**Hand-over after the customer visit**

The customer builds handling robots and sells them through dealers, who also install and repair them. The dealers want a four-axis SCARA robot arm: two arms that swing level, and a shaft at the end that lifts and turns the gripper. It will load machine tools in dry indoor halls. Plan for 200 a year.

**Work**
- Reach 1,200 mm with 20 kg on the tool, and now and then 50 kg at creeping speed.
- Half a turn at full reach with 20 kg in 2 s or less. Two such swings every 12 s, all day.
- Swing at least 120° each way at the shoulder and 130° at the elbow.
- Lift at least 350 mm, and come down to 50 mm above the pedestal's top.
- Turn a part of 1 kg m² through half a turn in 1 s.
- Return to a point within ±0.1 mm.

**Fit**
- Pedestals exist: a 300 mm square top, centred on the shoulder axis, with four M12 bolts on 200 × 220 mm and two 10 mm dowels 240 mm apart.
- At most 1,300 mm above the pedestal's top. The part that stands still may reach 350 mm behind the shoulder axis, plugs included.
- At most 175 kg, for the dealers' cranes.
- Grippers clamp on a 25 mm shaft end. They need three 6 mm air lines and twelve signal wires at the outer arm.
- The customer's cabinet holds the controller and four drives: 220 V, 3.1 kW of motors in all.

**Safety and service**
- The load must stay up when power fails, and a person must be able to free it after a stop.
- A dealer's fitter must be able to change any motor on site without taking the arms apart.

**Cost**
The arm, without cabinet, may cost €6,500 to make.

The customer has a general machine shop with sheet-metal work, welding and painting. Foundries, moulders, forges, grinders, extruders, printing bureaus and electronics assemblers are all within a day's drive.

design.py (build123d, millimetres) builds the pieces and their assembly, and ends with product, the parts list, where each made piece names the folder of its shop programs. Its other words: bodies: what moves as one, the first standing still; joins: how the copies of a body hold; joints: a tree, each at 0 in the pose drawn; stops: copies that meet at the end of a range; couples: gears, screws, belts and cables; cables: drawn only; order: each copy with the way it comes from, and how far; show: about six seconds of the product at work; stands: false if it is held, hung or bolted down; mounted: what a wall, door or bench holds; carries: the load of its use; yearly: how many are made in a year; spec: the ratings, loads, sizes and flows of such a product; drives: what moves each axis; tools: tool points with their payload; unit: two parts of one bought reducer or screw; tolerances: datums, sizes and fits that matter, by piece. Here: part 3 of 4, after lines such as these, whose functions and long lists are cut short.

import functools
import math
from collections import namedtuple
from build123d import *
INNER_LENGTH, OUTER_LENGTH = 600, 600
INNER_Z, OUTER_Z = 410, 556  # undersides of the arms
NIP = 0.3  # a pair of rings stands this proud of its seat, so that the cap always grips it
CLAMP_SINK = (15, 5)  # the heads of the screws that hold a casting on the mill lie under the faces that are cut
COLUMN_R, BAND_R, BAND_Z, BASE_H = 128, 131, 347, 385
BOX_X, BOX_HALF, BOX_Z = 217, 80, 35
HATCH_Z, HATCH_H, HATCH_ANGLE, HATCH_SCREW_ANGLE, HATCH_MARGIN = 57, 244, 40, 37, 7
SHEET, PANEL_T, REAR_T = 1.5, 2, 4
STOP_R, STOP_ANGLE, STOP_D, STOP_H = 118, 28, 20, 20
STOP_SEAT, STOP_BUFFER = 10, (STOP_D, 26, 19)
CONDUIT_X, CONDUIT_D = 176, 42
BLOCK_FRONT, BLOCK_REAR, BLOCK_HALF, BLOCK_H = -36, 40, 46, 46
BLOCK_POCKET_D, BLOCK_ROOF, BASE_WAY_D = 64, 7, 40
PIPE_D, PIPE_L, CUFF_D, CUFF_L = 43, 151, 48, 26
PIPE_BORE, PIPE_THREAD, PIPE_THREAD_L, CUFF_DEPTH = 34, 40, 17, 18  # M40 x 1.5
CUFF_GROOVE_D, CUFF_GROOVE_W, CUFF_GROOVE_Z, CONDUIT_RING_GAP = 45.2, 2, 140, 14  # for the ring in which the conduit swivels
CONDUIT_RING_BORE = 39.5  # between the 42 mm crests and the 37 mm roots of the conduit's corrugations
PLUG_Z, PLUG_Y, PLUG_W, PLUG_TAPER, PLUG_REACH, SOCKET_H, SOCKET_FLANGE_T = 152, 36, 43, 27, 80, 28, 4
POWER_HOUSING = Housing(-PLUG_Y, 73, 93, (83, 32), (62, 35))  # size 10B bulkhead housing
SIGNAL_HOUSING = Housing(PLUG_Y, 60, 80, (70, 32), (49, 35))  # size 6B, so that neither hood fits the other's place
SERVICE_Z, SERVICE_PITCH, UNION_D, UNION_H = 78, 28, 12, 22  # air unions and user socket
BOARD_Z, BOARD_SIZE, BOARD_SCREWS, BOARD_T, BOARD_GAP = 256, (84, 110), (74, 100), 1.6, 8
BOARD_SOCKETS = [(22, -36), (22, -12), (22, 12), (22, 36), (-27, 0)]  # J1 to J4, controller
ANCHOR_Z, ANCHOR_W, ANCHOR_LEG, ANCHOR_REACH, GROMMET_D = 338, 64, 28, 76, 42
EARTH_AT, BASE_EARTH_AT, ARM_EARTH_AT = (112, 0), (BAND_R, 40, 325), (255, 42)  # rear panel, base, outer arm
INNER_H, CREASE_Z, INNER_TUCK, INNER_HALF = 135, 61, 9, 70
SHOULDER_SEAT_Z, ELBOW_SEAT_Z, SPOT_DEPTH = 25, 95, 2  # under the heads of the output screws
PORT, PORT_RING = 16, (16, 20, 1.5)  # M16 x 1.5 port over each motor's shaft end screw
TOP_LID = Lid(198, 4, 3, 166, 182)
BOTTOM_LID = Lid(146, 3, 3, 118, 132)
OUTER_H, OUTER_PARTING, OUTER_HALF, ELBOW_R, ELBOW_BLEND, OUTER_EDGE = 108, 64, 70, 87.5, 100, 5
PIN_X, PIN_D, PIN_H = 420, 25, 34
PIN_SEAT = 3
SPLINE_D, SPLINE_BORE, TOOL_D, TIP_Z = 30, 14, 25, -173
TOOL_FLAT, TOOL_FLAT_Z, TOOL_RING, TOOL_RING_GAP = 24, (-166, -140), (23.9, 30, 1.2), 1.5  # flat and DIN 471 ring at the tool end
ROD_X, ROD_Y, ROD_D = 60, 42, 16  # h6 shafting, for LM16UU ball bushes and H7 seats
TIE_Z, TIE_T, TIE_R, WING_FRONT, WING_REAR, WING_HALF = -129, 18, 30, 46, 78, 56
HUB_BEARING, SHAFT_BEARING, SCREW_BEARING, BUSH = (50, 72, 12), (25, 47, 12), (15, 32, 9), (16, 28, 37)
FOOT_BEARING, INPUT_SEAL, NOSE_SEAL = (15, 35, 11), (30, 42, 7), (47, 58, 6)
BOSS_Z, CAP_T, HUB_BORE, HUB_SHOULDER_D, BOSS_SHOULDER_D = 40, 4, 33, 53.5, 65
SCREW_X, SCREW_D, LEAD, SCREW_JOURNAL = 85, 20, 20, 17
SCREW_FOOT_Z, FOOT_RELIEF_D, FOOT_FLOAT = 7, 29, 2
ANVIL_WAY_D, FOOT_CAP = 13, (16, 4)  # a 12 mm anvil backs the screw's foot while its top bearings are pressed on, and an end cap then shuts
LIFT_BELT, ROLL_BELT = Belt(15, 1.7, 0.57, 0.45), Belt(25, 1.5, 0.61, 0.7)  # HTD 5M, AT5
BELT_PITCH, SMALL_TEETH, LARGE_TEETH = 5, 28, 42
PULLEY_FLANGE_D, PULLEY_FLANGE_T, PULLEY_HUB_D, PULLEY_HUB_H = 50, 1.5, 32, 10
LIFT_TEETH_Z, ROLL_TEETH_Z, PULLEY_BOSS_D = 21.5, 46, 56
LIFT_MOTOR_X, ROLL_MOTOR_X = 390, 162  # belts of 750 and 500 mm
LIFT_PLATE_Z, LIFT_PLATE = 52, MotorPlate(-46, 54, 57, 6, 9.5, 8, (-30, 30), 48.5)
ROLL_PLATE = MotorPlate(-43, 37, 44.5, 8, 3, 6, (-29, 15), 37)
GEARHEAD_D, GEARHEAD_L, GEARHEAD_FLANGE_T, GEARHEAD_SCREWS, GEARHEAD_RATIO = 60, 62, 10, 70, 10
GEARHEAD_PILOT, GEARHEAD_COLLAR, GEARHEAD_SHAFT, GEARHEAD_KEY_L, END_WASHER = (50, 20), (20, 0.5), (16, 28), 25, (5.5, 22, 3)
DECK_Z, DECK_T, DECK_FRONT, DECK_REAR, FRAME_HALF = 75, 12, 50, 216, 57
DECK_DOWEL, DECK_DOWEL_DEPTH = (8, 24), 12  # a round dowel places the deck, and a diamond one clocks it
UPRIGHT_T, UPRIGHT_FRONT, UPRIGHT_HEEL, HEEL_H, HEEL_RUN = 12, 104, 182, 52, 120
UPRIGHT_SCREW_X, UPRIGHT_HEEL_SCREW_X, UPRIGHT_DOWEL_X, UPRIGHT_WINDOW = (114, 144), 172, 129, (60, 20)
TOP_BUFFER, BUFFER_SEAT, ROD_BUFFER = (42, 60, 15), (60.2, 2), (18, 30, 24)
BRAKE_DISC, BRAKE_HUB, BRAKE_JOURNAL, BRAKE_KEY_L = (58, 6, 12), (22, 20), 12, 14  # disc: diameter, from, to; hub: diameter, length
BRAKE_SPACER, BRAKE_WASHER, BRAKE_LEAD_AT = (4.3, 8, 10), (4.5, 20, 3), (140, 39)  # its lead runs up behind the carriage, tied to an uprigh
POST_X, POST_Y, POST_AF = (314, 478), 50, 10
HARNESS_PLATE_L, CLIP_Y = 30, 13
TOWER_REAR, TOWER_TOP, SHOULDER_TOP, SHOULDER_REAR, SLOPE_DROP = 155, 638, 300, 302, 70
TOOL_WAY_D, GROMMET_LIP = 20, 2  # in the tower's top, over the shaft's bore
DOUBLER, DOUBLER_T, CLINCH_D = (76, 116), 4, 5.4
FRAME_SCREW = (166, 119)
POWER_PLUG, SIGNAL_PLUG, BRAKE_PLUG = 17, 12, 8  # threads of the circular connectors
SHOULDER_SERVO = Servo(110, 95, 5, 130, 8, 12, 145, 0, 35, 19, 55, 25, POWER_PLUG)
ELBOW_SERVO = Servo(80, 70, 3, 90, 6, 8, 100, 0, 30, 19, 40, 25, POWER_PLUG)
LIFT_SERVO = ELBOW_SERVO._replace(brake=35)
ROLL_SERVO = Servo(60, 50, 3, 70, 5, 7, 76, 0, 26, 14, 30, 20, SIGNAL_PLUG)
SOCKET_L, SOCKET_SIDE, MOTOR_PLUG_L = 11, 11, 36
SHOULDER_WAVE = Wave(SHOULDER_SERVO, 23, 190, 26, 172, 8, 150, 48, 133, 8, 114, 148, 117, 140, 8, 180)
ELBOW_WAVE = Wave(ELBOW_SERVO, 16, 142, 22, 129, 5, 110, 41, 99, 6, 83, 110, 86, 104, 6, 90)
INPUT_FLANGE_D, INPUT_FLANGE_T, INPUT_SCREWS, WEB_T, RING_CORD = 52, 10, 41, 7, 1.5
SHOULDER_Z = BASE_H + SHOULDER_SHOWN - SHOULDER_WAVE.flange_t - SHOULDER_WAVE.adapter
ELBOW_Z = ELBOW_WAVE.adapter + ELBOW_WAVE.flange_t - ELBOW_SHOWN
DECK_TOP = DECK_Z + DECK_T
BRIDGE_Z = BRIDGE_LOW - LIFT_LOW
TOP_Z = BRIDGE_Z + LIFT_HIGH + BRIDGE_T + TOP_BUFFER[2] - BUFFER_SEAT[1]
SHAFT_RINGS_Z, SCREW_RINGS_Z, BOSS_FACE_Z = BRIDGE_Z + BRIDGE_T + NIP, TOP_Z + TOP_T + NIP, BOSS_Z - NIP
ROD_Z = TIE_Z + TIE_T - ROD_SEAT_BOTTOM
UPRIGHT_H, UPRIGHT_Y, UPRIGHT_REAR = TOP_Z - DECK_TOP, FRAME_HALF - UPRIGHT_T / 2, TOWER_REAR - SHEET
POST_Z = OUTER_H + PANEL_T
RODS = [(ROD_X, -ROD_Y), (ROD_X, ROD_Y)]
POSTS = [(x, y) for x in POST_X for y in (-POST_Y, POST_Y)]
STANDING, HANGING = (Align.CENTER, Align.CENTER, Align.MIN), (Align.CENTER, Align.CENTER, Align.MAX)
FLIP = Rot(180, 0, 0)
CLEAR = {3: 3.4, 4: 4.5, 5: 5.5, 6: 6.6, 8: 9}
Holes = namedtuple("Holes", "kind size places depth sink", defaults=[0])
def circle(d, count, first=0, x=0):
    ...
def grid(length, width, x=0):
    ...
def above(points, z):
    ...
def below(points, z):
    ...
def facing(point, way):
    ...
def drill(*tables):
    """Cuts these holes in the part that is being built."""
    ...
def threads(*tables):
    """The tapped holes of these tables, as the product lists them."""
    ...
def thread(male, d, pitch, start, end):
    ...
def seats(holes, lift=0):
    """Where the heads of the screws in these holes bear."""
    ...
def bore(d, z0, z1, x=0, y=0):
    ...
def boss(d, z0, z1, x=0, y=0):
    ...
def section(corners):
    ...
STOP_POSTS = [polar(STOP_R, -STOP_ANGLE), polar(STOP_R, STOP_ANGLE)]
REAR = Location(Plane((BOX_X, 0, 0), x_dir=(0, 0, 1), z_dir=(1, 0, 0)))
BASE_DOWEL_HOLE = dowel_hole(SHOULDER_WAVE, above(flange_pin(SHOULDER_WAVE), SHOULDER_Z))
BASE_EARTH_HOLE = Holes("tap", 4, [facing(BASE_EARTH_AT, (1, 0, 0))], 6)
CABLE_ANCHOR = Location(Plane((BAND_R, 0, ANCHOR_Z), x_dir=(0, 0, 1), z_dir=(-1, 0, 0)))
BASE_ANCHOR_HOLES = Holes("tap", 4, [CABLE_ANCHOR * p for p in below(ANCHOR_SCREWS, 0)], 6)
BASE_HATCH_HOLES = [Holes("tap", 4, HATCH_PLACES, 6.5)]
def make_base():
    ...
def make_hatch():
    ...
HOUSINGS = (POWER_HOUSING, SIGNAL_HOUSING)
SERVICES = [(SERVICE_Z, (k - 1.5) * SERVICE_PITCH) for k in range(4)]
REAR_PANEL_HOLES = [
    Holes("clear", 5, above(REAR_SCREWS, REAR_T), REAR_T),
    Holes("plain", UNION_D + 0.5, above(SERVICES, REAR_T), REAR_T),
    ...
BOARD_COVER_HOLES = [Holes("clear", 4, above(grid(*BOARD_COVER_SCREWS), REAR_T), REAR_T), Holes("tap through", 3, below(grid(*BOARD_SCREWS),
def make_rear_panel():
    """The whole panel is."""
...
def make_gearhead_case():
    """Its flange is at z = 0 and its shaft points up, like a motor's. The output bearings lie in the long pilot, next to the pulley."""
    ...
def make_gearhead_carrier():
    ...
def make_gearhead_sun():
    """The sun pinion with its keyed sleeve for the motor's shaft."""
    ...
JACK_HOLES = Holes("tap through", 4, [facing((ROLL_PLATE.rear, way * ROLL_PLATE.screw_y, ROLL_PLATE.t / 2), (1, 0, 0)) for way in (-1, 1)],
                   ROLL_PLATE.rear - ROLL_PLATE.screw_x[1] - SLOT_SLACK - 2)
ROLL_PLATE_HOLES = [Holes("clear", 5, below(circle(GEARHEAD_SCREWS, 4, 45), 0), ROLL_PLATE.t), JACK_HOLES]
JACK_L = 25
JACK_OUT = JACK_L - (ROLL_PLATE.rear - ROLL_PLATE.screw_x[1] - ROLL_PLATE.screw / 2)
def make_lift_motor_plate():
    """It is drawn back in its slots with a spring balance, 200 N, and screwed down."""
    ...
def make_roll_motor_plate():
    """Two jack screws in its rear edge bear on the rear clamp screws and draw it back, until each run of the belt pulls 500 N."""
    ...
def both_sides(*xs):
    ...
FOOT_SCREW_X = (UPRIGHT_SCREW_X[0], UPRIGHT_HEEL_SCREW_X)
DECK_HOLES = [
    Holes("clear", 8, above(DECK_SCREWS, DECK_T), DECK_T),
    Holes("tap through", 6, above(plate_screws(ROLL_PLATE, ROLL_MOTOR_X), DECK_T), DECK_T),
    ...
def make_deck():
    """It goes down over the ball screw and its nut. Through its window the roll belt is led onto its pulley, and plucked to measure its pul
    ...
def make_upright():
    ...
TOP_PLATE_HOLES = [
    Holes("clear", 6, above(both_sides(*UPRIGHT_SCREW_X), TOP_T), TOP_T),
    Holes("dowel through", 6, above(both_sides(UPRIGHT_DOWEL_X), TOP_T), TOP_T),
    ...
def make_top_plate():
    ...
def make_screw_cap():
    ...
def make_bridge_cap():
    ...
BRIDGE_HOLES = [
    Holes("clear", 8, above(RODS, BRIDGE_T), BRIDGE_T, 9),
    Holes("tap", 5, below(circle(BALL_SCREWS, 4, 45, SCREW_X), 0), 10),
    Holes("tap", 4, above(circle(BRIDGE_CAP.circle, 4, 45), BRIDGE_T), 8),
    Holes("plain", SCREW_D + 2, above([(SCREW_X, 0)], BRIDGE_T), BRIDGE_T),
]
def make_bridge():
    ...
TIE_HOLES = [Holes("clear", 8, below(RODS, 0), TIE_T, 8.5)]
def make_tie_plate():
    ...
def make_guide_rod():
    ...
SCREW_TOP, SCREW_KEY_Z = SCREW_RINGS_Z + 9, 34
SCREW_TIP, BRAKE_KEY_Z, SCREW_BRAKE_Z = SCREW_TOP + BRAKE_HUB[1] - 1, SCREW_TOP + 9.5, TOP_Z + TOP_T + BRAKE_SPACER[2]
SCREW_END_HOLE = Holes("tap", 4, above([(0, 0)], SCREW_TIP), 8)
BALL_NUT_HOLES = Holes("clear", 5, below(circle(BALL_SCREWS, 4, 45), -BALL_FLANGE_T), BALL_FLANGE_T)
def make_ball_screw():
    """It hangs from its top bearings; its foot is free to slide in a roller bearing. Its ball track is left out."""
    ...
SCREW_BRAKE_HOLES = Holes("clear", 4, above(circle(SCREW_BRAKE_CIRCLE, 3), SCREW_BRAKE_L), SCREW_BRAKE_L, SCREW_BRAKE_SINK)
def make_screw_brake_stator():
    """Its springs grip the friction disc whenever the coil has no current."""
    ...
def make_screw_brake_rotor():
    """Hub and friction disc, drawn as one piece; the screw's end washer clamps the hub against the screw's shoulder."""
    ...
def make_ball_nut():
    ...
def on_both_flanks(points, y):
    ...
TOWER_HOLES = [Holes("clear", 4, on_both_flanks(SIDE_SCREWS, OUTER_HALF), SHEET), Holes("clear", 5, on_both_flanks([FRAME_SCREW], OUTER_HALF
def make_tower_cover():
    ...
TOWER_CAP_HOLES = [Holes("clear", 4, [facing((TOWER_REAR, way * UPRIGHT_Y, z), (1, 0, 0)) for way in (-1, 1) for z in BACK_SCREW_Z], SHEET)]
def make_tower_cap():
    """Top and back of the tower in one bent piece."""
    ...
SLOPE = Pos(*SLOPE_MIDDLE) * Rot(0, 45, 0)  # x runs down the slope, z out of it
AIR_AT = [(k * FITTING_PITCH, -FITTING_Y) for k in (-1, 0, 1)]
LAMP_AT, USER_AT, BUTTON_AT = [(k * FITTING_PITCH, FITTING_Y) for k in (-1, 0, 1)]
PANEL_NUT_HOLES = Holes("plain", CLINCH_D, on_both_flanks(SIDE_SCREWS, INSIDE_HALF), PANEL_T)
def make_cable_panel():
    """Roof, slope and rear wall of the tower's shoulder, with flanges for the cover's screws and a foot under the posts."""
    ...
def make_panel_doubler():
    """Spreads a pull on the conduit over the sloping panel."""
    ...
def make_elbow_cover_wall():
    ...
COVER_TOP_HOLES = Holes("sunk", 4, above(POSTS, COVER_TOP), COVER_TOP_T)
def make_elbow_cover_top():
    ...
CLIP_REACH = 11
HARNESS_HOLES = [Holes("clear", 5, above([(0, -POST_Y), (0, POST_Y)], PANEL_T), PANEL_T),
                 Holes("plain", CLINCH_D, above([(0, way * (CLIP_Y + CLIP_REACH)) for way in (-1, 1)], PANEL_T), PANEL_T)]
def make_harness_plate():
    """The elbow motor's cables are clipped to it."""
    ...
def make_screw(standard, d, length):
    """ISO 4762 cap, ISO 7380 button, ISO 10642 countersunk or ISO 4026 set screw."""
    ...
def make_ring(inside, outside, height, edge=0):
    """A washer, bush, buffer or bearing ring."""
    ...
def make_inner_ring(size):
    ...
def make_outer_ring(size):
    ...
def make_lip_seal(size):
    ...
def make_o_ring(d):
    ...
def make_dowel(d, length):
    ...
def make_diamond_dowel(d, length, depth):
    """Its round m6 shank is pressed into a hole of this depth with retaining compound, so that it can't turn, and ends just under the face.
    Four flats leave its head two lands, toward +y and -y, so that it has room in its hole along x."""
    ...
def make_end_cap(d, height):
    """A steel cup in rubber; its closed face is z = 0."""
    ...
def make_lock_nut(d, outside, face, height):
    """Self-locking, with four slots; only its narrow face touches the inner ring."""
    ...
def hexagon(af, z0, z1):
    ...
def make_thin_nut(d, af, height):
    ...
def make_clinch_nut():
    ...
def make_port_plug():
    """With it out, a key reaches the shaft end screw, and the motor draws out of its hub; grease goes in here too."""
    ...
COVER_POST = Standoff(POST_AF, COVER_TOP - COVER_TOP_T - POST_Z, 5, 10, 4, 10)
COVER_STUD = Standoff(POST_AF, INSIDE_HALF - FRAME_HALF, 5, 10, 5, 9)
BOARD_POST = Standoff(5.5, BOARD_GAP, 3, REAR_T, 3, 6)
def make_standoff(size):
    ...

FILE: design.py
FITTING_TAIL = 12


def make_panel_fitting(height, way=0, dome=0.5):
    """An M12 bulkhead fitting: an air union, a socket, a button or a lamp. The panel's face is z = 0."""
    with BuildPart() as part:
        revolve(section([(0, -FITTING_TAIL), (UNION_D / 2, -FITTING_TAIL, 0.5), (UNION_D / 2, height, dome), (0, height)]), Axis.Z)
        hexagon(14, 0, 4)
        if way:
            bore(way, -FITTING_TAIL, height)
    return part.part


INSERT_DEPTH = 14


def socket_holes(housing):
    return Holes("clear", 4, above(grid(*housing.screws), SOCKET_FLANGE_T), SOCKET_FLANGE_T)


def make_bulkhead_socket(housing):
    with BuildPart() as part:
        with BuildSketch():
            RectangleRounded(housing.flange, PLUG_W, 4)
        extrude(amount=SOCKET_FLANGE_T)
        with BuildSketch():
            RectangleRounded(housing.length, PLUG_W - 1, 4)
        extrude(amount=SOCKET_H)
        with BuildSketch():
            RectangleRounded(housing.cut[0] - 1, housing.cut[1] - 1, 2)
        extrude(amount=-INSERT_DEPTH)
        drill(socket_holes(housing))
    return part.part


def make_plug_hood(housing):
    with BuildPart() as part:
        for z, length in ((SOCKET_H, housing.length), (PLUG_REACH, housing.length - PLUG_TAPER)):
            with BuildSketch(Plane.XY.offset(z)):
                RectangleRounded(length, PLUG_W, 4)
        loft()
        bore(25, PLUG_REACH, PLUG_REACH - 12)
    return part.part


def make_tool_grommet():
    """Its membrane is pierced for the tool's tubes and wires, which come from the sloping panel and run down the shaft's bore."""
    r, way = TOOL_WAY_D / 2, SPLINE_BORE / 2
    with BuildPart() as part:
        revolve(section([(way, -SHEET - GROMMET_LIP), (r + 1, -SHEET - GROMMET_LIP), (r + 1, -SHEET), (r, -SHEET), (r, 0), (r + 3, 0), (r + 3, GROMMET_LIP, 1),
                         (0, GROMMET_LIP), (0, GROMMET_LIP - 0.8), (way, GROMMET_LIP - 0.8)]), Axis.Z)
    return part.part


def make_tool_ring():
    """A circlip; its two eyes stand toward +x."""
    with BuildPart() as part:
        add(make_ring(*TOOL_RING))
        for way in (-1, 1):
            boss(4.4, 0, TOOL_RING[2], TOOL_RING[1] / 2 - 0.5, way * 3.5)
            bore(2, 0, TOOL_RING[2], TOOL_RING[1] / 2 - 0.5, way * 3.5)
        Box(TOOL_RING[1], 3, TOOL_RING[1], align=(Align.MIN, Align.CENTER, Align.CENTER), mode=Mode.SUBTRACT)
    return part.part


def make_grommet():
    r = GROMMET_D / 2
    with BuildPart() as part:
        revolve(section([(PIPE_BORE / 2, -PANEL_T - 2), (r + 1, -PANEL_T - 2), (r + 1, -PANEL_T), (r, -PANEL_T), (r, 0), (r + 3, 0), (r + 3, 2), (PIPE_BORE / 2, 2)]), Axis.Z)
    return part.part


POWER_D, SIGNAL_D, TUBE_D = 7.5, 5.5, 6
SEAL_D, SEAL_L, SEAL_FLANGE = 35, 14, (38, 2)  # 1 mm over the pipe's bore, which closes its holes on the cables
BUNDLE = {**dict.fromkeys(("J4 encoder", "J3 encoder", "J2 encoder", "user", "brake", "earth"), SIGNAL_D), **dict.fromkeys(("J4 power", "J3 power", "J2 power"), POWER_D)}
LANES, AIR_LANES = dict(zip(BUNDLE, circle(24.6, 9, -10))), circle(8, 3, -30)


def make_cable_seal():
    """Grips every cable and tube at each end of the conduit."""
    with BuildPart() as part:
        revolve(section([(0, -SEAL_FLANGE[1]), (SEAL_FLANGE[0] / 2, -SEAL_FLANGE[1]), (SEAL_FLANGE[0] / 2, 0), (SEAL_D / 2, 0), (SEAL_D / 2, SEAL_L, 0.7), (0, SEAL_L)]), Axis.Z)
        for at, d in [(LANES[name], d) for name, d in BUNDLE.items()] + [(at, TUBE_D) for at in AIR_LANES]:
            bore(d, -SEAL_L, SEAL_L, *at)
    return part.part


def make_conduit_ring():
    """An open clip, 1.25 mm deep in a corrugation of the conduit and as deep in the cuff's groove, where it swivels."""
    with BuildPart() as part:
        add(make_ring(CONDUIT_RING_BORE, CUFF_GROOVE_D - 0.2, CUFF_GROOVE_W - 0.4))
        Box(CUFF_D, CONDUIT_RING_GAP, CUFF_D, align=(Align.MIN, Align.CENTER, Align.CENTER), mode=Mode.SUBTRACT)
    return part.part


def make_cable_clip():
    """A P-clip; its screw is at the origin and its eye toward -y."""
    with BuildPart() as part:
        Box(12, 12, 1.5, align=STANDING)
        with Locations(facing((0, -CLIP_REACH, 5), (1, 0, 0))):
            Cylinder(5, 12)
        with Locations((0, -CLIP_REACH / 2, 0)):
            Box(12, CLIP_REACH, 1.5, align=STANDING)
        with Locations(facing((0, -CLIP_REACH, 5), (1, 0, 0))):
            Cylinder(4, 12, mode=Mode.SUBTRACT)
        bore(CLEAR[4], 0, 1.5)
    return part.part


# ================================================================ places
SHOULDER = Pos(0, 0, SHOULDER_Z)
INNER = Pos(0, 0, INNER_Z)
OUTER = Pos(-INNER_LENGTH - OUTER_LENGTH, 0, OUTER_Z)
DOWN_AND_FORWARD = Rot(0, 180, 0)  # a motor with its shaft down and its sockets toward -x
ELBOW = OUTER * Pos(OUTER_LENGTH, 0, ELBOW_Z) * DOWN_AND_FORWARD
LIFT_PLATE_AT = OUTER * Pos(LIFT_MOTOR_X, 0, LIFT_PLATE_Z)
LIFT_MOTOR = LIFT_PLATE_AT * Pos(0, 0, LIFT_PLATE.t) * DOWN_AND_FORWARD
LIFT_PULLEY = OUTER * Pos(LIFT_MOTOR_X, 0, LIFT_TEETH_Z) * Rot(0, 0, 180)
ROLL_PLATE_AT = OUTER * Pos(ROLL_MOTOR_X, 0, DECK_TOP)
GEARHEAD = ROLL_PLATE_AT * Pos(0, 0, ROLL_PLATE.t) * FLIP
ROLL_MOTOR = GEARHEAD * Pos(0, 0, -GEARHEAD_L)
ROLL_PULLEY = OUTER * Pos(ROLL_MOTOR_X, 0, ROLL_TEETH_Z)
END_WASHER_AT = ROLL_PULLEY * Pos(0, 0, -PULLEY_FLANGE_T) * FLIP
SCREW = OUTER * Pos(SCREW_X, 0, 0)
SCREW_PULLEY = SCREW * Pos(0, 0, LIFT_TEETH_Z)
SCREW_BRAKE_AT, BRAKE_WASHER_AT = SCREW * Pos(0, 0, SCREW_BRAKE_Z), SCREW * Pos(0, 0, SCREW_TOP + BRAKE_HUB[1])
DECK, TOP_PLATE, BRIDGE, TIE = (OUTER * Pos(0, 0, z) for z in (DECK_Z, TOP_Z, BRIDGE_Z, TIE_Z))
BLOCK = Pos(CONDUIT_X, 0, BASE_H)
BASE_PIPE, ARM_SLOPE = BLOCK * Pos(0, 0, BLOCK_H), OUTER * SLOPE
REAR_FACE = REAR * Pos(0, 0, REAR_T)
BOARD_COVER_AT = REAR_FACE * Pos(BOARD_Z, 0, 0)
BOARD = BOARD_COVER_AT * Pos(0, 0, -BOARD_GAP) * FLIP
EARTHS = [REAR * Pos(*EARTH_AT) * FLIP, BASE_EARTH_HOLE.places[0], OUTER * OUTER_EARTH_HOLE.places[0]]
PORTS = [INNER * holes.places[0] for holes in (INNER_TOP_HOLES[3], INNER_BOTTOM_HOLES[4])]
POWER_SOCKET, SIGNAL_SOCKET = (REAR_FACE * Pos(PLUG_Z, housing.y) for housing in HOUSINGS)
SHOULDER_LID = INNER * Pos(0, 0, INNER_H - TOP_LID.sunk)
ELBOW_LID = INNER * Pos(-INNER_LENGTH, 0, BOTTOM_LID.sunk) * FLIP
HARNESS_PLATE = OUTER * Pos(POST_X[1], 0, OUTER_H)

STOPS = above(STOP_POSTS, BASE_H - STOP_SEAT) + [INNER * Pos(-STOP_R, 0, STOP_SEAT) * FLIP]
ELBOW_STOP = OUTER * Pos(PIN_X, 0, PIN_SEAT) * FLIP
CLIPS = [HARNESS_PLATE * Pos(0, way * (CLIP_Y + CLIP_REACH), PANEL_T) * Rot(0, 0, 90 - 90 * way) for way in (-1, 1)]
MOTOR_PLUGS, ENCODER_PLUGS = ([place * sockets(servo)[which] for place, servo in ((SHOULDER, SHOULDER_SERVO), (ELBOW, ELBOW_SERVO), (LIFT_MOTOR, LIFT_SERVO))]
                              for which in ("power", "encoder"))
BRAKE_PLUG_AT = LIFT_MOTOR * sockets(LIFT_SERVO)["brake"]
ANGLED_PLUGS = [ROLL_MOTOR * sockets(ROLL_SERVO)[which] for which in ("power", "encoder")]
REAR_FITTINGS = [REAR_FACE * Pos(*at) for at in SERVICES]
SLOPE_FITTINGS = [ARM_SLOPE * Pos(*at) for at in (*AIR_AT, USER_AT, LAMP_AT, BUTTON_AT)]
WAVES = ((SHOULDER, SHOULDER_WAVE), (ELBOW, ELBOW_WAVE))
WASHER_T, LUG_T, SLOPE_T = 1.6, 1, PANEL_T + DOUBLER_T


def screws(place, holes, standard, length, lift=0):
    return [place * p * make_screw(standard, holes.size, length) for p in seats(holes, lift)]


def dowels(place, holes, length, wave):
    """Each is pressed in with its two lands on the bolt circle."""
    return [place * p * Pos(0, 0, -holes.depth) * Rot(0, 0, wave.dowel_angle) * make_diamond_dowel(holes.size, length, holes.depth) for p in holes.places]


def o_ring(place, bore_d, face, way):
    return place * Pos(0, 0, face + way * 0.39 * RING_CORD) * make_o_ring(bore_d)


def stacked(place, z, size, ring):
    return [place * Pos(0, 0, z - k * size[2]) * ring(size) for k in (2, 1)]


if __name__ == "__main__":
    stop, pipe, upright, rod = make_shoulder_stop(), make_conduit_pipe(), make_upright(), make_guide_rod()
    long_key, short_key = make_key(19, 25), make_key(14, 20)
    input_seal, buffer, motor_plug, encoder_plug = make_lip_seal(INPUT_SEAL), make_ring(*ROD_BUFFER), make_plug(POWER_PLUG), make_plug(SIGNAL_PLUG)
    union, user_socket, fitting_nut, pipe_nut = make_panel_fitting(UNION_H, 6), make_panel_fitting(12), make_thin_nut(UNION_D, 14, 3), make_thin_nut(PIPE_THREAD, 46, 6)
    clip, frame_dowel = make_cable_clip(), make_dowel(6, 20)
    post, stud, board_post = make_standoff(COVER_POST), make_standoff(COVER_STUD), make_standoff(BOARD_POST)
    assembly = Compound(children=[
        Location() * make_base(),  # Base-1
        Pos(0, 0, HATCH_Z) * make_hatch(),  # Hatch-1
        *screws(Location(), BASE_HATCH_HOLES[0], 7380, 8, SHEET),  # Hatch screw
        REAR * make_rear_panel(),  # Rear panel-1
        *screws(REAR, REAR_PANEL_HOLES[0], 7380, 12),  # Rear panel screw
        POWER_SOCKET * make_bulkhead_socket(POWER_HOUSING),  # Bulkhead socket-1
        POWER_SOCKET * make_plug_hood(POWER_HOUSING),  # Plug hood-1
        SIGNAL_SOCKET * make_bulkhead_socket(SIGNAL_HOUSING),  # Signal socket-1
        SIGNAL_SOCKET * make_plug_hood(SIGNAL_HOUSING),  # Signal hood-1
        *screws(POWER_SOCKET, socket_holes(POWER_HOUSING), 4762, 8) + screws(SIGNAL_SOCKET, socket_holes(SIGNAL_HOUSING), 4762, 8),  # Socket screw
        *[p * union for p in REAR_FITTINGS[:3] + SLOPE_FITTINGS[:3]],  # Air union
        *[p * user_socket for p in (REAR_FITTINGS[3], SLOPE_FITTINGS[3])],  # User socket
        SLOPE_FITTINGS[4] * make_panel_fitting(14, dome=3),  # Warning lamp-1
        SLOPE_FITTINGS[5] * make_panel_fitting(10, dome=1.5),  # Brake release button-1
        *[p * Pos(0, 0, -t) * FLIP * fitting_nut for places, t in ((REAR_FITTINGS, REAR_T), (SLOPE_FITTINGS, SLOPE_T)) for p in places],  # Fitting nut
        EARTHS[0] * Pos(0, 0, 2 * LUG_T) * make_screw(4762, 4, 6),  # Earth screw-1
        *[p * Pos(0, 0, 2 * LUG_T) * make_screw(4762, 4, 8) for p in EARTHS[1:]],  # Casting earth screw
        *[p * Pos(0, 0, LUG_T) * make_ring(4.3, 9, LUG_T) for p in EARTHS],  # Earth lug
        *[p * make_ring(4.3, 8, LUG_T) for p in EARTHS],  # Earth washer
        BOARD_COVER_AT * make_board_cover(),  # Board cover-1
        *screws(BOARD_COVER_AT, BOARD_COVER_HOLES[0], 7380, 8),  # Board cover screw
        *[BOARD_COVER_AT * p * board_post for p in BOARD_COVER_HOLES[1].places],  # Board standoff
        BOARD * make_encoder_board(),  # Encoder board-1
        *[BOARD * p * make_screw(4762, 3, 6) for p in BOARD_HOLES[0].places],  # Board screw
        CABLE_ANCHOR * make_cable_anchor(),  # Cable anchor-1
        *screws(Location(), BASE_ANCHOR_HOLES, 4762, 8, PANEL_T),  # Anchor screw
        Pos(CONDUIT_X, 0, ANCHOR_Z) * make_grommet(),  # Grommet-1
        BLOCK * make_conduit_block(),  # Conduit block-1
        *screws(BLOCK, BLOCK_HOLES[0], 4762, 50),  # Block screw
        *[p * pipe for p in (BASE_PIPE, ARM_SLOPE)],  # Conduit pipe
        *[p * Pos(0, 0, -t) * FLIP * pipe_nut for p, t in ((BASE_PIPE, BLOCK_ROOF), (ARM_SLOPE, SLOPE_T))],  # Pipe nut
        *[p * Pos(0, 0, -PIPE_THREAD_L) * make_cable_seal() for p in (BASE_PIPE, ARM_SLOPE)],  # Cable seal
        *[p * Pos(0, 0, CUFF_GROOVE_Z + 0.2) * make_conduit_ring() for p in (BASE_PIPE, ARM_SLOPE)],  # Conduit ring
        *[p * stop for p in STOPS],  # Shoulder stop
        *[p * Pos(0, 0, STOP_H + STOP_SEAT - 9) * make_screw(4762, 8, 35) for p in STOPS],  # Shoulder stop screw
        *[p * make_ring(*STOP_BUFFER, 1) for p in above(STOP_POSTS, BASE_H)],  # Stop buffer

        SHOULDER * make_shoulder_adapter(),  # Shoulder adapter-1
        SHOULDER * make_stator(SHOULDER_SERVO),  # Shoulder stator-1
        SHOULDER * make_rotor(SHOULDER_SERVO),  # Shoulder rotor-1
        SHOULDER * make_encoder(SHOULDER_SERVO),  # Shoulder encoder-1
        *screws(SHOULDER, stator_holes(SHOULDER_SERVO), 4762, 25),  # Shoulder motor screw
        SHOULDER * make_shoulder_hub(),  # Shoulder hub-1
        SHOULDER * make_flexspline(SHOULDER_WAVE),  # Shoulder flexspline-1
        SHOULDER * make_circular_spline(SHOULDER_WAVE),  # Shoulder circular spline-1
        SHOULDER * make_wave_generator(SHOULDER_WAVE),  # Shoulder wave generator-1
        o_ring(SHOULDER, SHOULDER_WAVE.ring_fixed, SHOULDER_WAVE.adapter, 1),  # Shoulder flange O-ring-1
        o_ring(SHOULDER, SHOULDER_WAVE.ring_out, SHOULDER_WAVE.adapter + SHOULDER_WAVE.length, -1),  # Shoulder output O-ring-1
        *screws(SHOULDER, flexspline_holes(SHOULDER_WAVE), 4762, 55),  # Shoulder flange screw
        *screws(SHOULDER, adapter_holes(SHOULDER_WAVE)[2], 10642, 30),  # Shoulder unit screw
        *dowels(Location(), BASE_DOWEL_HOLE, 45, SHOULDER_WAVE),  # Shoulder flange dowel
        *dowels(INNER, SHOULDER_DOWEL_HOLE, 20, SHOULDER_WAVE),  # Shoulder output dowel
        *screws(INNER, INNER_TOP_HOLES[0], 4762, 35, -SPOT_DEPTH),  # Shoulder output screw
        *[p * Pos(0, 0, w.adapter - INPUT_SEAL[2]) * input_seal for p, w in WAVES],  # Input seal
        *[p * key_place(19, key_z(s)) * long_key for p, s in ((SHOULDER, SHOULDER_SERVO), (ELBOW, ELBOW_SERVO), (LIFT_MOTOR, LIFT_SERVO))],  # Large key
        *[screw for p, w in WAVES for screw in screws(p, generator_holes(w)[0], 4762, 16)],  # Generator screw
        *[screw for p, w in WAVES for screw in screws(p, generator_holes(w)[1], 4762, 16)],  # Shaft end screw

        INNER * make_inner_arm(),  # Inner arm-1
        *[p * Pos(0, 0, -PORT_RING[2]) * make_ring(PORT + 0.2, *PORT_RING[1:]) for p in PORTS],  # Port ring
        *[p * make_port_plug() for p in PORTS],  # Port plug
        *screws(INNER, EYE_HOLES, 4026, 12),  # Eye plug
        SHOULDER_LID * make_shoulder_lid(),  # Shoulder lid-1
        ELBOW_LID * make_elbow_lid(),  # Elbow lid-1
        *[screw for p, lid in ((SHOULDER_LID, TOP_LID), (ELBOW_LID, BOTTOM_LID)) for screw in screws(p, lid_holes(lid), 10642, 10)],  # Lid screw

        ELBOW * make_elbow_adapter(),  # Elbow adapter-1
        ELBOW * make_stator(ELBOW_SERVO),  # Elbow stator-1
        ELBOW * make_rotor(ELBOW_SERVO),  # Elbow rotor-1
        ELBOW * make_encoder(ELBOW_SERVO),  # Elbow encoder-1
        *screws(ELBOW, stator_holes(ELBOW_SERVO), 4762, 16),  # Elbow motor screw
        ELBOW * make_elbow_hub(),  # Elbow hub-1
        ELBOW * make_flexspline(ELBOW_WAVE),  # Elbow flexspline-1
        ELBOW * make_circular_spline(ELBOW_WAVE),  # Elbow circular spline-1
        ELBOW * make_wave_generator(ELBOW_WAVE),  # Elbow wave generator-1
        o_ring(ELBOW, ELBOW_WAVE.ring_fixed, ELBOW_WAVE.adapter, 1),  # Elbow flange O-ring-1
        o_ring(ELBOW, ELBOW_WAVE.ring_out, ELBOW_WAVE.adapter + ELBOW_WAVE.length, -1),  # Elbow output O-ring-1
        *screws(ELBOW, flexspline_holes(ELBOW_WAVE), 4762, 40),  # Elbow flange screw
        *screws(ELBOW, adapter_holes(ELBOW_WAVE)[2], 10642, 25),  # Elbow unit screw
        *dowels(OUTER, OUTER_DOWEL_HOLE, 32, ELBOW_WAVE),  # Elbow flange dowel
        *dowels(INNER, ELBOW_DOWEL_HOLE, 16, ELBOW_WAVE),  # Elbow output dowel
        *screws(INNER, INNER_BOTTOM_HOLES[0], 4762, 35, -SPOT_DEPTH),  # Elbow output screw

        OUTER * make_outer_arm(),  # Outer arm-1
        *screws(OUTER, OUTER_CLAMP_HOLES[0], 4026, 8, -CLAMP_SINK[1] - 2),  # Floor plug
        ELBOW_STOP * make_elbow_stop(),  # Elbow stop-1
        ELBOW_STOP * Pos(0, 0, PIN_H + PIN_SEAT - 9) * make_screw(4762, 8, 40),  # Elbow stop screw-1
        *stacked(OUTER, BOSS_Z, HUB_BEARING, make_outer_ring),  # Hub bearing outer
        *stacked(OUTER, BOSS_Z, HUB_BEARING, make_inner_ring),  # Hub bearing inner
        *[OUTER * p * make_ring(ROD_D, BUSH[1], BUSH[2], 0.5) for p in above(RODS, BOSS_Z - BUSH[2])],  # Ball bush
        OUTER * Pos(0, 0, BOSS_Z) * make_retainer(),  # Retainer-1
        OUTER * make_nose(),  # Nose-1
        OUTER * Pos(0, 0, NOSE_SEAL_Z) * make_lip_seal(NOSE_SEAL),  # Nose seal-1
        *screws(OUTER * Pos(0, 0, BOSS_Z), RETAINER_HOLES[0], 4762, 50),  # Nose screw
        OUTER * make_spline_hub(),  # Spline hub-1
        OUTER * make_spline_nut(),  # Spline nut-1
        OUTER * make_spline_shaft(),  # Spline shaft-1
        OUTER * Pos(0, 0, TOOL_RING_Z) * make_tool_ring(),  # Tool ring-1
        *screws(OUTER, SPLINE_NUT_HOLES, 4762, 20),  # Spline nut screw
        OUTER * HUB_HOLES[2].places[0] * Pos(0, 0, -8) * make_dowel(4, 16),  # Drive pin-1
        OUTER * make_spline_pulley(),  # Spline pulley-1
        *screws(OUTER, ROLL_PULLEY_HOLES[0], 4762, 40),  # Spline pulley screw
        OUTER * Pos(0, 0, ROLL_TEETH_Z + 1) * make_belt(LARGE_TEETH, ROLL_MOTOR_X, ROLL_BELT),  # Roll belt-1
        ROLL_PLATE_AT * make_roll_motor_plate(),  # Roll motor plate-1
        *[DECK * p * make_ring(6.4, 12, WASHER_T) for p in seats(DECK_HOLES[1], ROLL_PLATE.t)],  # Roll plate washer
        *screws(DECK, DECK_HOLES[1], 4762, 20, ROLL_PLATE.t + WASHER_T),  # Roll plate screw
        *screws(ROLL_PLATE_AT, JACK_HOLES, 4762, JACK_L, JACK_OUT),  # Jack screw
        GEARHEAD * make_gearhead_case(),  # Gearhead case-1
        GEARHEAD * make_gearhead_carrier(),  # Gearhead carrier-1
        GEARHEAD * make_gearhead_sun(),  # Gearhead sun-1
        *screws(ROLL_PLATE_AT, ROLL_PLATE_HOLES[0], 4762, 16),  # Gearhead screw
        ROLL_MOTOR * make_stator(ROLL_SERVO),  # Roll stator-1
        ROLL_MOTOR * make_rotor(ROLL_SERVO),  # Roll rotor-1
        ROLL_MOTOR * make_encoder(ROLL_SERVO),  # Roll encoder-1
        *screws(ROLL_MOTOR, stator_holes(ROLL_SERVO), 4762, 12),  # Roll motor screw
        ROLL_PULLEY * make_gearhead_pulley(),  # Gearhead pulley-1
        GEARHEAD * key_place(GEARHEAD_SHAFT[0], GEARHEAD_KEY_Z) * make_key(GEARHEAD_SHAFT[0], GEARHEAD_KEY_L),  # Gearhead key-1
        END_WASHER_AT * make_ring(*END_WASHER),  # Gearhead end washer-1
        END_WASHER_AT * Pos(0, 0, END_WASHER[2]) * make_screw(4762, 5, 16),  # Gearhead end screw-1
        *[p * short_key for p in (ROLL_MOTOR * key_place(ROLL_SERVO.shaft, key_z(ROLL_SERVO)), SCREW * key_place(SCREW_JOURNAL, SCREW_KEY_Z))],  # Small key

        LIFT_PLATE_AT * make_lift_motor_plate(),  # Lift motor plate-1
        *[OUTER * p * make_ring(8.4, 16, WASHER_T) for p in seats(OUTER_TOP_HOLES[1], LIFT_PLATE.t)],  # Lift plate washer
        *screws(OUTER, OUTER_TOP_HOLES[1], 4762, 20, LIFT_PLATE.t + WASHER_T),  # Lift plate screw
        LIFT_MOTOR * make_stator(LIFT_SERVO),  # Lift stator-1
        LIFT_MOTOR * make_rotor(LIFT_SERVO),  # Lift rotor-1
        LIFT_MOTOR * make_brake(LIFT_SERVO),  # Lift brake-1
        LIFT_MOTOR * make_encoder(LIFT_SERVO),  # Lift encoder-1
        *screws(LIFT_MOTOR, stator_holes(LIFT_SERVO), 4762, 14),  # Lift motor screw
        LIFT_PULLEY * make_lift_pulley(LIFT_SERVO.shaft),  # Lift motor pulley-1
        SCREW_PULLEY * make_lift_pulley(SCREW_JOURNAL),  # Screw pulley-1
        *[p * set_screw_place(shaft, 6) * make_screw(4026, 5, 6) for p, shaft in ((LIFT_PULLEY, LIFT_SERVO.shaft), (SCREW_PULLEY, SCREW_JOURNAL))],  # Lift set screw
        SCREW_PULLEY * Pos(0, 0, 1) * make_belt(SMALL_TEETH, LIFT_MOTOR_X - SCREW_X, LIFT_BELT),  # Lift belt-1
        SCREW * make_ball_screw(),  # Ball screw-1
        SCREW * Pos(0, 0, BRIDGE_Z) * make_ball_nut(),  # Ball nut-1
        SCREW * Pos(0, 0, SCREW_FOOT_Z) * make_outer_ring(FOOT_BEARING),  # Foot bearing outer-1
        SCREW * Pos(0, 0, SCREW_FOOT_Z) * make_inner_ring(FOOT_BEARING),  # Foot bearing inner-1
        SCREW * make_end_cap(*FOOT_CAP),  # Foot cap-1
        *stacked(SCREW, SCREW_RINGS_Z, SCREW_BEARING, make_outer_ring),  # Screw bearing outer
        *stacked(SCREW, SCREW_RINGS_Z, SCREW_BEARING, make_inner_ring),  # Screw bearing inner
        SCREW * Pos(0, 0, SCREW_RINGS_Z) * make_screw_cap(),  # Screw cap-1
        SCREW * Pos(0, 0, SCREW_RINGS_Z) * make_lock_nut(15, 25, 20, 8),  # Screw lock nut-1
        *[TOP_PLATE * p * make_ring(*BRAKE_SPACER) for p in TOP_PLATE_HOLES[3].places],  # Screw brake spacer
        SCREW_BRAKE_AT * make_screw_brake_stator(),  # Screw brake stator-1
        SCREW_BRAKE_AT * make_screw_brake_rotor(),  # Screw brake rotor-1
        *screws(SCREW_BRAKE_AT, SCREW_BRAKE_HOLES, 4762, 40),  # Screw brake screw
        SCREW * key_place(BRAKE_JOURNAL, BRAKE_KEY_Z) * make_key(BRAKE_JOURNAL, BRAKE_KEY_L),  # Screw brake key-1
        BRAKE_WASHER_AT * make_ring(*BRAKE_WASHER),  # Screw brake washer-1
        BRAKE_WASHER_AT * Pos(0, 0, BRAKE_WASHER[2]) * make_screw(4762, 4, 12),  # Screw brake end screw-1
        DECK * make_deck(),  # Deck-1
        *screws(DECK, DECK_HOLES[0], 4762, 25),  # Deck screw
        DECK * Pos(*DECK_DOWELS[0], -DECK_DOWEL_DEPTH) * make_dowel(*DECK_DOWEL),  # Deck dowel-1
        DECK * Pos(*DECK_DOWELS[1], -DECK_DOWEL_DEPTH) * Rot(0, 0, 90) * make_diamond_dowel(*DECK_DOWEL, DECK_DOWEL_DEPTH),  # Deck diamond dowel-1
        *[OUTER * Pos(0, way * UPRIGHT_Y + UPRIGHT_T / 2, DECK_TOP) * Rot(90, 0, 0) * upright for way in (-1, 1)],  # Upright
        *[DECK * p * make_screw(4762, 6, 25) for p in below(both_sides(*FOOT_SCREW_X), 0)],  # Upright foot screw
        *[OUTER * p * frame_dowel for z in (DECK_TOP, TOP_Z) for p in above(both_sides(UPRIGHT_DOWEL_X), z - 10)],  # Frame dowel
        TOP_PLATE * make_top_plate(),  # Top plate-1
        *screws(TOP_PLATE, TOP_PLATE_HOLES[0], 4762, 35),  # Top plate screw
        SCREW * Pos(0, 0, TOP_Z + BUFFER_SEAT[1] - TOP_BUFFER[2]) * make_ring(*TOP_BUFFER),  # Top buffer-1
        *[OUTER * p * buffer for p in above(RODS, DECK_TOP)],  # Rod buffer
        BRIDGE * make_bridge(),  # Bridge-1
        *screws(SCREW * Pos(0, 0, BRIDGE_Z), BALL_NUT_HOLES, 4762, 20),  # Ball nut screw
        *stacked(OUTER, SHAFT_RINGS_Z, SHAFT_BEARING, make_outer_ring),  # Shaft bearing outer
        *stacked(OUTER, SHAFT_RINGS_Z, SHAFT_BEARING, make_inner_ring),  # Shaft bearing inner
        OUTER * Pos(0, 0, SHAFT_RINGS_Z) * make_bridge_cap(),  # Bridge cap-1
        *screws(TOP_PLATE, TOP_PLATE_HOLES[2], 4762, 12, NIP + CAP_T) + screws(BRIDGE, BRIDGE_HOLES[2], 4762, 12, NIP + CAP_T),  # Cap screw
        OUTER * Pos(0, 0, SHAFT_RINGS_Z) * make_lock_nut(25, 38, 32, 9.2),  # Shaft lock nut-1
        *[OUTER * p * rod for p in above(RODS, ROD_Z)],  # Guide rod
        *screws(BRIDGE, BRIDGE_HOLES[0], 4762, 25),  # Rod top screw
        TIE * make_tie_plate(),  # Tie plate-1
        *screws(TIE, TIE_HOLES[0], 4762, 20),  # Rod foot screw
        TIE * Pos(0, 0, TIE_T - SHAFT_BEARING[2]) * make_outer_ring(SHAFT_BEARING),  # Tie bearing outer-1
        TIE * Pos(0, 0, TIE_T - SHAFT_BEARING[2]) * make_inner_ring(SHAFT_BEARING),  # Tie bearing inner-1

        *[p * motor_plug for p in MOTOR_PLUGS],  # Motor plug
        *[p * encoder_plug for p in ENCODER_PLUGS],  # Encoder plug
        BRAKE_PLUG_AT * make_plug(BRAKE_PLUG),  # Brake plug-1
        ANGLED_PLUGS[0] * make_plug(ROLL_SERVO.plug, angled=True),  # Angled motor plug-1
        ANGLED_PLUGS[1] * make_plug(SIGNAL_PLUG, angled=True),  # Angled encoder plug-1
        HARNESS_PLATE * make_harness_plate(),  # Harness plate-1
        *[p * clip for p in CLIPS],  # Cable clip
        *[p * Pos(0, 0, 1.5) * make_screw(4762, 4, 6) for p in CLIPS],  # Clip screw
        OUTER * make_cable_panel(),  # Cable panel-1
        ARM_SLOPE * Pos(0, 0, -SLOPE_T) * make_panel_doubler(),  # Panel doubler-1
        *[place * p * Pos(0, 0, -PANEL_T) * FLIP * make_clinch_nut() for place, holes in ((OUTER, PANEL_NUT_HOLES), (HARNESS_PLATE, HARNESS_HOLES[1])) for p in holes.places],  # Clinch nut
        *[OUTER * p * post for p in above(POSTS, POST_Z)],  # Cover post
        *[OUTER * p * stud for p in on_both_flanks([FRAME_SCREW], FRAME_HALF)],  # Cover stud
        OUTER * make_tower_cover(),  # Tower cover-1
        OUTER * make_tower_cap(),  # Tower cap-1
        OUTER * Pos(0, 0, TOWER_TOP) * make_tool_grommet(),  # Tool grommet-1

        *screws(OUTER, TOWER_HOLES[0], 7380, 6),  # Tower side screw
        *screws(OUTER, TOWER_HOLES[1], 7380, 8),  # Tower frame screw
        *screws(OUTER, TOWER_CAP_HOLES[0], 7380, 10),  # Tower back screw
        OUTER * make_elbow_cover_wall(),  # Elbow cover wall-1
        OUTER * make_elbow_cover_top(),  # Elbow cover top-1
        *screws(OUTER, COVER_TOP_HOLES, 10642, 10),  # Elbow cover screw
    ])


# ================================================================ cable ways, but for the conduit)
UP, DOWN, FORWARD, BACK, INWARD = (0, 0, 1), (0, 0, -1), (-1, 0, 0), (1, 0, 0), (-1, 0, -1)
# The conduit stands free between its cuffs; its crown is given as swinging with the inner arm
CONDUIT_CROWN = [("inner arm", (27, 890), 137), ("inner arm", (-440, 1052), 180)]  # body, x and z, heading
SOCKET_BACK_X, LOOP_X = BOX_X + REAR_T - INSERT_DEPTH, 120


def point(body, place, at, way):
    return [body, tuple((place * Pos(*at)).position), tuple((Rot(*place.orientation) * Pos(Vector(way).normalized())).position)]


def in_base(*spots):
    return [point("base", Location(), at, way) for at, way in spots]


def in_arm(*spots):
    return [point("outer arm", OUTER, at, way) for at, way in spots]


def conduit_way(u=0, v=0):
    """From cuff to cuff, u outside the conduit's centre line and v beside it."""
    mouth = PIPE_L - CUFF_DEPTH
    crown = [point(body, Pos(x, 0, z) * Rot(0, 90 - heading, 0), (u, v, 0), UP) for body, (x, z), heading in CONDUIT_CROWN]
    return [point("base", BASE_PIPE, (u, v, mouth), UP), *crown, point("outer arm", ARM_SLOPE, (-u, v, mouth), DOWN)]


def lane(u, v):
    """From the cable anchor in the base to the mouth of the pipe in the tower."""
    return [*in_base(((CONDUIT_X + u, v, ANCHOR_Z - 6), UP)), *conduit_way(u, v), point("outer arm", ARM_SLOPE, (-u, v, -PIPE_THREAD_L - SEAL_FLANGE[1]), DOWN)]


def bight(y, z, u, v):
    """A service loop: the rear panel, or the board's cover, draws back 100 mm with its leads on."""
    return in_base(((LOOP_X + u / 2, (y + v) / 2, z), UP))


def from_socket(y, z, u, v):
    return in_base(((SOCKET_BACK_X, y, z), FORWARD)) + bight(y, z + 50, u, v)


def from_board(k):
    return point("base", BOARD, (*BOARD_SOCKETS[k], BOARD_T), UP)


def encoder_lead(k):
    start, (u, v) = from_board(k), LANES[f"J{k + 1} encoder"]
    y = start[1][1]
    return [start, *in_base(((172, y, 250), DOWN), ((146, y, 224), FORWARD)), *bight(y, 250, u, v), *lane(u, v)]


def into_plug(place, body="outer arm"):
    return point(body, place, (0, 0, MOTOR_PLUG_L), DOWN)


def into_angled_plug(k):
    return point("outer arm", ANGLED_PLUGS[k], (ELBOW_PLUG_L, 0, ELBOW_PLUG_Z), FORWARD)


def fitting(body, place, way):
    return point(body, place, (0, 0, -FITTING_TAIL), way)


def lug(body, k, way):
    return point(body, EARTHS[k], (0, 0, 2 * LUG_T), way)


def past_lift_motor(side, z):
    """Through the panel's window, beside the lift motor and through a clip."""
    return in_arm(((250, side * 18, 205), DOWN), ((SHOULDER_REAR, side * 34, z), (1, side * 0.25, -0.25)), ((LIFT_MOTOR_X - 30, side * 48, z - 12), (1, 0, -0.3)),
                  ((LIFT_MOTOR_X + 38, side * 47, z - 32), (1, -side * 0.15, -0.3)), ((POST_X[1], side * CLIP_Y, POST_Z + 5), BACK))


def cable(d, finish, *points):
    return {"d": d, "finish": finish, "through": list(points)}


def every(name, count, first=1):
    return [f"{name}-{k}" for k in range(first, first + count)]


def made(material, finish, *tapped):
    return {"material": material, "finish": finish, **({"threads": list(tapped)} if tapped else {})}


def bought(name, finish, material, grams, *tapped):
    return {"bought": name, "grams": grams, **made(material, finish, *tapped)}


def servo_pieces(axis, servo, name, grams):
    parts = [("stator", "power", "black paint"), ("encoder", "encoder", "black plastic"), ("brake", "brake", "black paint")][:3 if servo.brake else 2]
    pieces = {f"{axis} {part}": bought(name, finish, "steel", g, socket_thread(servo, which)) for (part, which, finish), g in zip(parts, grams[1:])}
    return {**pieces, f"{axis} rotor": bought(name, "steel", "steel", grams[0], *threads(rotor_holes(servo)))}


def plug_piece(name, d, grams):
    return bought(name, "black plastic", "PA6", grams, thread(False, d, 1, (0, 0, 2), (0, 0, SOCKET_L)))


def wave_pieces(axis, wave, name, grams):
    return {f"{axis} flexspline": bought(name, "blackened steel", "steel", grams[0], *threads(unit_screw_holes(wave))),
            f"{axis} circular spline": bought(name, "blackened steel", "steel", grams[1], *threads(spline_holes(wave))),
            f"{axis} wave generator": bought(name, "steel", "steel", grams[2]),
            f"{axis} flange O-ring": {"bought": f"ORING {wave.ring_fixed}x{RING_CORD}"},
            f"{axis} output O-ring": {"bought": f"ORING {wave.ring_out}x{RING_CORD}"}}


def bearing_pieces(place, name, grams):
    return {f"{place} bearing outer": bought(name, "steel", "steel", round(0.7 * grams)), f"{place} bearing inner": bought(name, "steel", "steel", round(0.3 * grams))}


def put(copies, way=UP, travel=60):
    return {"put": [copies] if isinstance(copies, str) else copies, "from": way, "travel": travel}


def drive_unit(axis, k, way):
    """Motor, hub and strain wave unit on their adapter plate; way points from the motor to the output."""
    back = tuple(-c for c in way)
    return {"group": f"{axis.lower()} unit", "steps": [
        {"put": [f"{axis} adapter-1"]}, put(f"Input seal-{k}", way),
        {"group": f"{axis.lower()} motor", "steps": [{"put": [f"{axis} stator-1", f"{axis} rotor-1", f"{axis} encoder-1"]}, put(f"Large key-{k}", (way[2], 0, 0))]},
        put(f"@{axis.lower()} motor", back, 80), put(every(f"{axis} motor screw", 4), back, 200), put(f"{axis} hub-1", way),
        {"group": f"{axis.lower()} reducer", "steps": [{"put": [f"{axis} flexspline-1", f"{axis} circular spline-1", f"{axis} wave generator-1"]},
                                                     put(f"{axis} flange O-ring-1", back), put(f"{axis} output O-ring-1", way)]},
        put(f"@{axis.lower()} reducer", way), put(every(f"{axis} unit screw", 2), back, 200), put(every("Generator screw", 4, 4 * k - 3) + [f"Shaft end screw-{k}"], way)]}


WHITE, LEFT, RIGHT, OUT_OF_SLOPE = "#f1f1ee paint", (0, -1, 0), (0, 1, 0), (1, 0, 1)
IRON, ALLOY, SHEET_ALLOY, MILD, SHEET_STEEL, C45 = "cast iron", "aluminium 6061-T6", "aluminium 5052-H32", "mild steel S235", "steel DC01", "steel C45"
MADE = {
    "Base": made(IRON, WHITE), "Hatch": made(SHEET_STEEL, WHITE), "Rear panel": made(MILD, WHITE), "Cable anchor": made(SHEET_STEEL, "zinc steel"),
    "Encoder board": made("FR4", "green plastic"), "Conduit block": made(ALLOY, WHITE),
    "Conduit pipe": made(ALLOY, "black paint", thread(True, PIPE_THREAD, 1.5, (0, 0, -PIPE_THREAD_L), (0, 0, -PANEL_T))),
    "Shoulder stop": made(C45, "zinc steel"), "Shoulder adapter": made(C45, "blackened steel"), "Shoulder hub": made(C45, "steel"),
    "Inner arm": made(IRON, WHITE), "Shoulder lid": made(SHEET_ALLOY, WHITE), "Elbow lid": made(SHEET_ALLOY, WHITE),
    "Elbow adapter": made(C45, "blackened steel"), "Elbow hub": made(C45, "steel"), "Outer arm": made("aluminium A356", WHITE), "Elbow stop": made("brass C360", "brass"),
    "Retainer": made(MILD, "zinc steel"), "Nose": made("stainless steel 303", "stainless steel"), "Spline hub": made(C45, "steel"), "Spline pulley": made(ALLOY, "aluminium"),
    "Roll motor plate": made(MILD, "zinc steel"), "Lift motor plate": made(MILD, "zinc steel"), "Screw cap": made(MILD, "zinc steel"), "Bridge cap": made(MILD, "zinc steel"),
    "Deck": made(ALLOY, "aluminium"), "Upright": made(ALLOY, "aluminium"), "Top plate": made(ALLOY, "aluminium"), "Bridge": made(ALLOY, "aluminium"), "Tie plate": made(ALLOY, "aluminium"),
    "Guide rod": made("hardened shaft steel", "steel"), "Harness plate": made(SHEET_STEEL, "zinc steel"), "Cable panel": made(SHEET_STEEL, WHITE),
    "Tower cover": made(SHEET_ALLOY, WHITE), "Tower cap": made(SHEET_ALLOY, WHITE),
    "Elbow cover wall": made(SHEET_ALLOY, WHITE), "Elbow cover top": made(SHEET_ALLOY, WHITE), "Board cover": made(MILD, WHITE), "Panel doubler": made(MILD, "zinc steel"),
}
STANDARD = {
    "Hatch screw": "ISO7380 M4x8", "Rear panel screw": "ISO7380 M5x12", "Socket screw": "ISO4762 M4x8", "Earth screw": "ISO4762 M4x6", "Board screw": "ISO4762 M3x6",
    "Anchor screw": "ISO4762 M4x8", "Block screw": "ISO4762 M5x50", "Shoulder stop screw": "ISO4762 M8x35", "Shoulder motor screw": "ISO4762 M8x25",
    "Shoulder flange screw": "ISO4762 M8x55", "Shoulder output screw": "ISO4762 M8x35", "Generator screw": "ISO4762 M5x16", "Shaft end screw": "ISO4762 M6x16",
    "Lid screw": "ISO10642 M4x10", "Elbow motor screw": "ISO4762 M6x16", "Elbow flange screw": "ISO4762 M5x40", "Elbow output screw": "ISO4762 M6x35",
    "Elbow stop screw": "ISO4762 M8x40", "Nose screw": "ISO4762 M5x50", "Spline nut screw": "ISO4762 M6x20", "Spline pulley screw": "ISO4762 M4x40",
    "Roll plate washer": "ISO7089 M6", "Roll plate screw": "ISO4762 M6x20", "Jack screw": "ISO4762 M4x25", "Gearhead screw": "ISO4762 M5x16", "Roll motor screw": "ISO4762 M5x12",
    "Gearhead end screw": "ISO4762 M5x16", "Lift plate washer": "ISO7089 M8", "Lift plate screw": "ISO4762 M8x20", "Lift motor screw": "ISO4762 M6x14",
    "Lift set screw": "ISO4026 M5x6", "Deck screw": "ISO4762 M8x25", "Deck dowel": "ISO2338 8x24", "Upright foot screw": "ISO4762 M6x25", "Frame dowel": "ISO2338 6x20",
    "Top plate screw": "ISO4762 M6x35", "Ball nut screw": "ISO4762 M5x20", "Cap screw": "ISO4762 M4x12", "Rod top screw": "ISO4762 M8x25", "Rod foot screw": "ISO4762 M8x20",
    "Clip screw": "ISO4762 M4x6", "Tower side screw": "ISO7380 M4x6", "Tower frame screw": "ISO7380 M5x8", "Tower back screw": "ISO7380 M4x10", "Elbow cover screw": "ISO10642 M4x10",
    "Casting earth screw": "ISO4762 M4x8", "Board cover screw": "ISO7380 M4x8", "Drive pin": "ISO2338 4x16", "Clinch nut": "CLINCH M4",
    "Screw brake screw": "ISO4762 M4x40", "Screw brake end screw": "ISO4762 M4x12",
    "Shoulder unit screw": "ISO10642 M4x30", "Elbow unit screw": "ISO10642 M4x25", "Eye plug": "ISO4026 M12x12", "Floor plug": "ISO4026 M8x8",
    "Tie bearing outer": "BEARING 6005", "Tie bearing inner": "BEARING 6005",
}
FITTING_THREAD = thread(True, UNION_D, 1, (0, 0, -FITTING_TAIL), (0, 0, 0))
CONNECTOR = "heavy-duty modular connector size 10B, 3 poles 500 V 40 A, 12 poles 500 V 16 A, 6 poles for 24 V, earth, with latched hood"
SIGNAL_CONNECTOR = "heavy-duty connector size 6B, 24 signal poles, 50 V 5 A, screened, with latched hood"
GEARHEAD_NAME = "planetary gearbox size 60, 10:1, 26 N m, taper roller output bearings for 2700 N radial"
WAVE_NAME = "strain wave reducer size {}, 50:1, with crossed roller bearing and Oldham coupling"
DIAMOND_NAME = "diamond locating pin {} m6 x {}, hardened and ground"
BALL_SCREW_NAME, SPLINE_NAME = "ball screw 20 x 20, C5, ends machined", "ball spline size 30, hollow, with flanged nut"
SCREW_BRAKE_NAME = "spring-applied brake 24 V 20 W, 4 N m, 84 x 40, with friction plate, hub bore 12 and varistor"
BOUGHT = {
    **servo_pieces("Shoulder", SHOULDER_SERVO, "AC servo motor 110 frame, 220 V 1200 W, 3.8 N m, absolute encoder", (1500, 4300, 300)),
    **servo_pieces("Elbow", ELBOW_SERVO, "AC servo motor 80 frame, 220 V 750 W, 2.39 N m, absolute encoder", (650, 1850, 150)),
    **servo_pieces("Lift", LIFT_SERVO, "AC servo motor 80 frame, 220 V 750 W, 2.39 N m, absolute encoder, brake 24 V 3.2 N m", (720, 1850, 150, 700)),
    **servo_pieces("Roll", ROLL_SERVO, "AC servo motor 60 frame, 220 V 400 W, 1.27 N m, absolute encoder", (300, 900, 100)),
    **wave_pieces("Shoulder", SHOULDER_WAVE, WAVE_NAME.format(45), (2900, 2700, 900)),
    **wave_pieces("Elbow", ELBOW_WAVE, WAVE_NAME.format(32), (1400, 1250, 400)),
    "Shoulder flange dowel": bought(DIAMOND_NAME.format(8, 45), "steel", "steel", 12), "Shoulder output dowel": bought(DIAMOND_NAME.format(8, 20), "steel", "steel", 6),
    "Elbow flange dowel": bought(DIAMOND_NAME.format(6, 32), "steel", "steel", 5), "Elbow output dowel": bought(DIAMOND_NAME.format(6, 16), "steel", "steel", 2.7),
    "Deck diamond dowel": bought(DIAMOND_NAME.format(*DECK_DOWEL), "steel", "steel", 7.5),
    **bearing_pieces("Hub", "angular contact ball bearing 71910, 50 x 72 x 12, matched back to back", 130),
    **bearing_pieces("Shaft", "angular contact ball bearing 7005, 25 x 47 x 12, matched back to back", 78),
    **bearing_pieces("Screw", "angular contact ball bearing 7002, 15 x 32 x 9, matched back to back", 32),
    **bearing_pieces("Foot", "cylindrical roller bearing NU202, 15 x 35 x 11", 47),
    "Gearhead case": bought(GEARHEAD_NAME, "steel", "steel", 950, *threads(*GEARHEAD_HOLES)),
    "Gearhead carrier": bought(GEARHEAD_NAME, "steel", "steel", 350, *threads(GEARHEAD_END_HOLE)), "Gearhead sun": bought(GEARHEAD_NAME, "steel", "steel", 100),
    "Ball screw": bought(BALL_SCREW_NAME, "steel", "steel", 1320, thread(True, 15, 1, (0, 0, SCREW_TOP), (0, 0, SCREW_RINGS_Z - 1)), *threads(SCREW_END_HOLE)),
    "Ball nut": bought(BALL_SCREW_NAME, "steel", "steel", 450),
    "Screw brake stator": bought(SCREW_BRAKE_NAME, "black paint", "steel", 680), "Screw brake rotor": bought(SCREW_BRAKE_NAME, "steel", "steel", 90),
    "Screw brake spacer": bought("spacer sleeve 4.3 x 8 x 10", "zinc steel", "steel", 2.8), "Screw brake key": bought("parallel key DIN 6885 A 4 x 4 x 14", "steel", "steel", 1.7),
    "Screw brake washer": bought("shaft end washer 4.5 x 20 x 3", "blackened steel", "steel", 7),
    "Spline shaft": bought(SPLINE_NAME, "steel", "steel", 2800, thread(True, TOOL_D, 1.5, (0, 0, SPLINE_TOP), (0, 0, SHAFT_RINGS_Z - 1))),
    "Spline nut": bought(SPLINE_NAME, "steel", "steel", 800),
    "Ball bush": bought("linear ball bearing LM16UU", "steel", "steel", 70),
    "Screw lock nut": bought("shaft nut M15 x 1 with locking insert", "blackened steel", "steel", 16, thread(False, 15, 1, (0, 0, 0), (0, 0, 8))),
    "Shaft lock nut": bought("self-locking shaft nut GUK M25 x 1.5", "blackened steel", "steel", 38, thread(False, TOOL_D, 1.5, (0, 0, 0), (0, 0, 9.2))),
    "Gearhead pulley": bought("steel timing pulley AT5, 28 teeth, for a 25 mm belt, bore 16 H7, keyway P9", "blackened steel", "steel", 300),
    "Gearhead end washer": bought("shaft end washer 5.5 x 22 x 3", "blackened steel", "steel", 8),
    "Lift motor pulley": bought("timing pulley HTD 28-5M-15, bore 19, keyway", "aluminium", "aluminium", 80, *threads(pulley_set_hole(LIFT_SERVO.shaft))),
    "Screw pulley": bought("timing pulley HTD 28-5M-15, bore 17, keyway", "aluminium", "aluminium", 85, *threads(pulley_set_hole(SCREW_JOURNAL))),
    "Roll belt": bought("timing belt 25 AT5/500, polyurethane with steel cords", "#cfcab8 plastic", "TPU", 43), "Lift belt": bought("timing belt HTD 750-5M-15", "black rubber", "rubber", 45),
    "Large key": bought("parallel key DIN 6885 A 6 x 6 x 25", "steel", "steel", 7), "Small key": bought("parallel key DIN 6885 A 5 x 5 x 20", "steel", "steel", 4),
    "Gearhead key": bought("parallel key DIN 6885 A 5 x 5 x 25", "steel", "steel", 5),
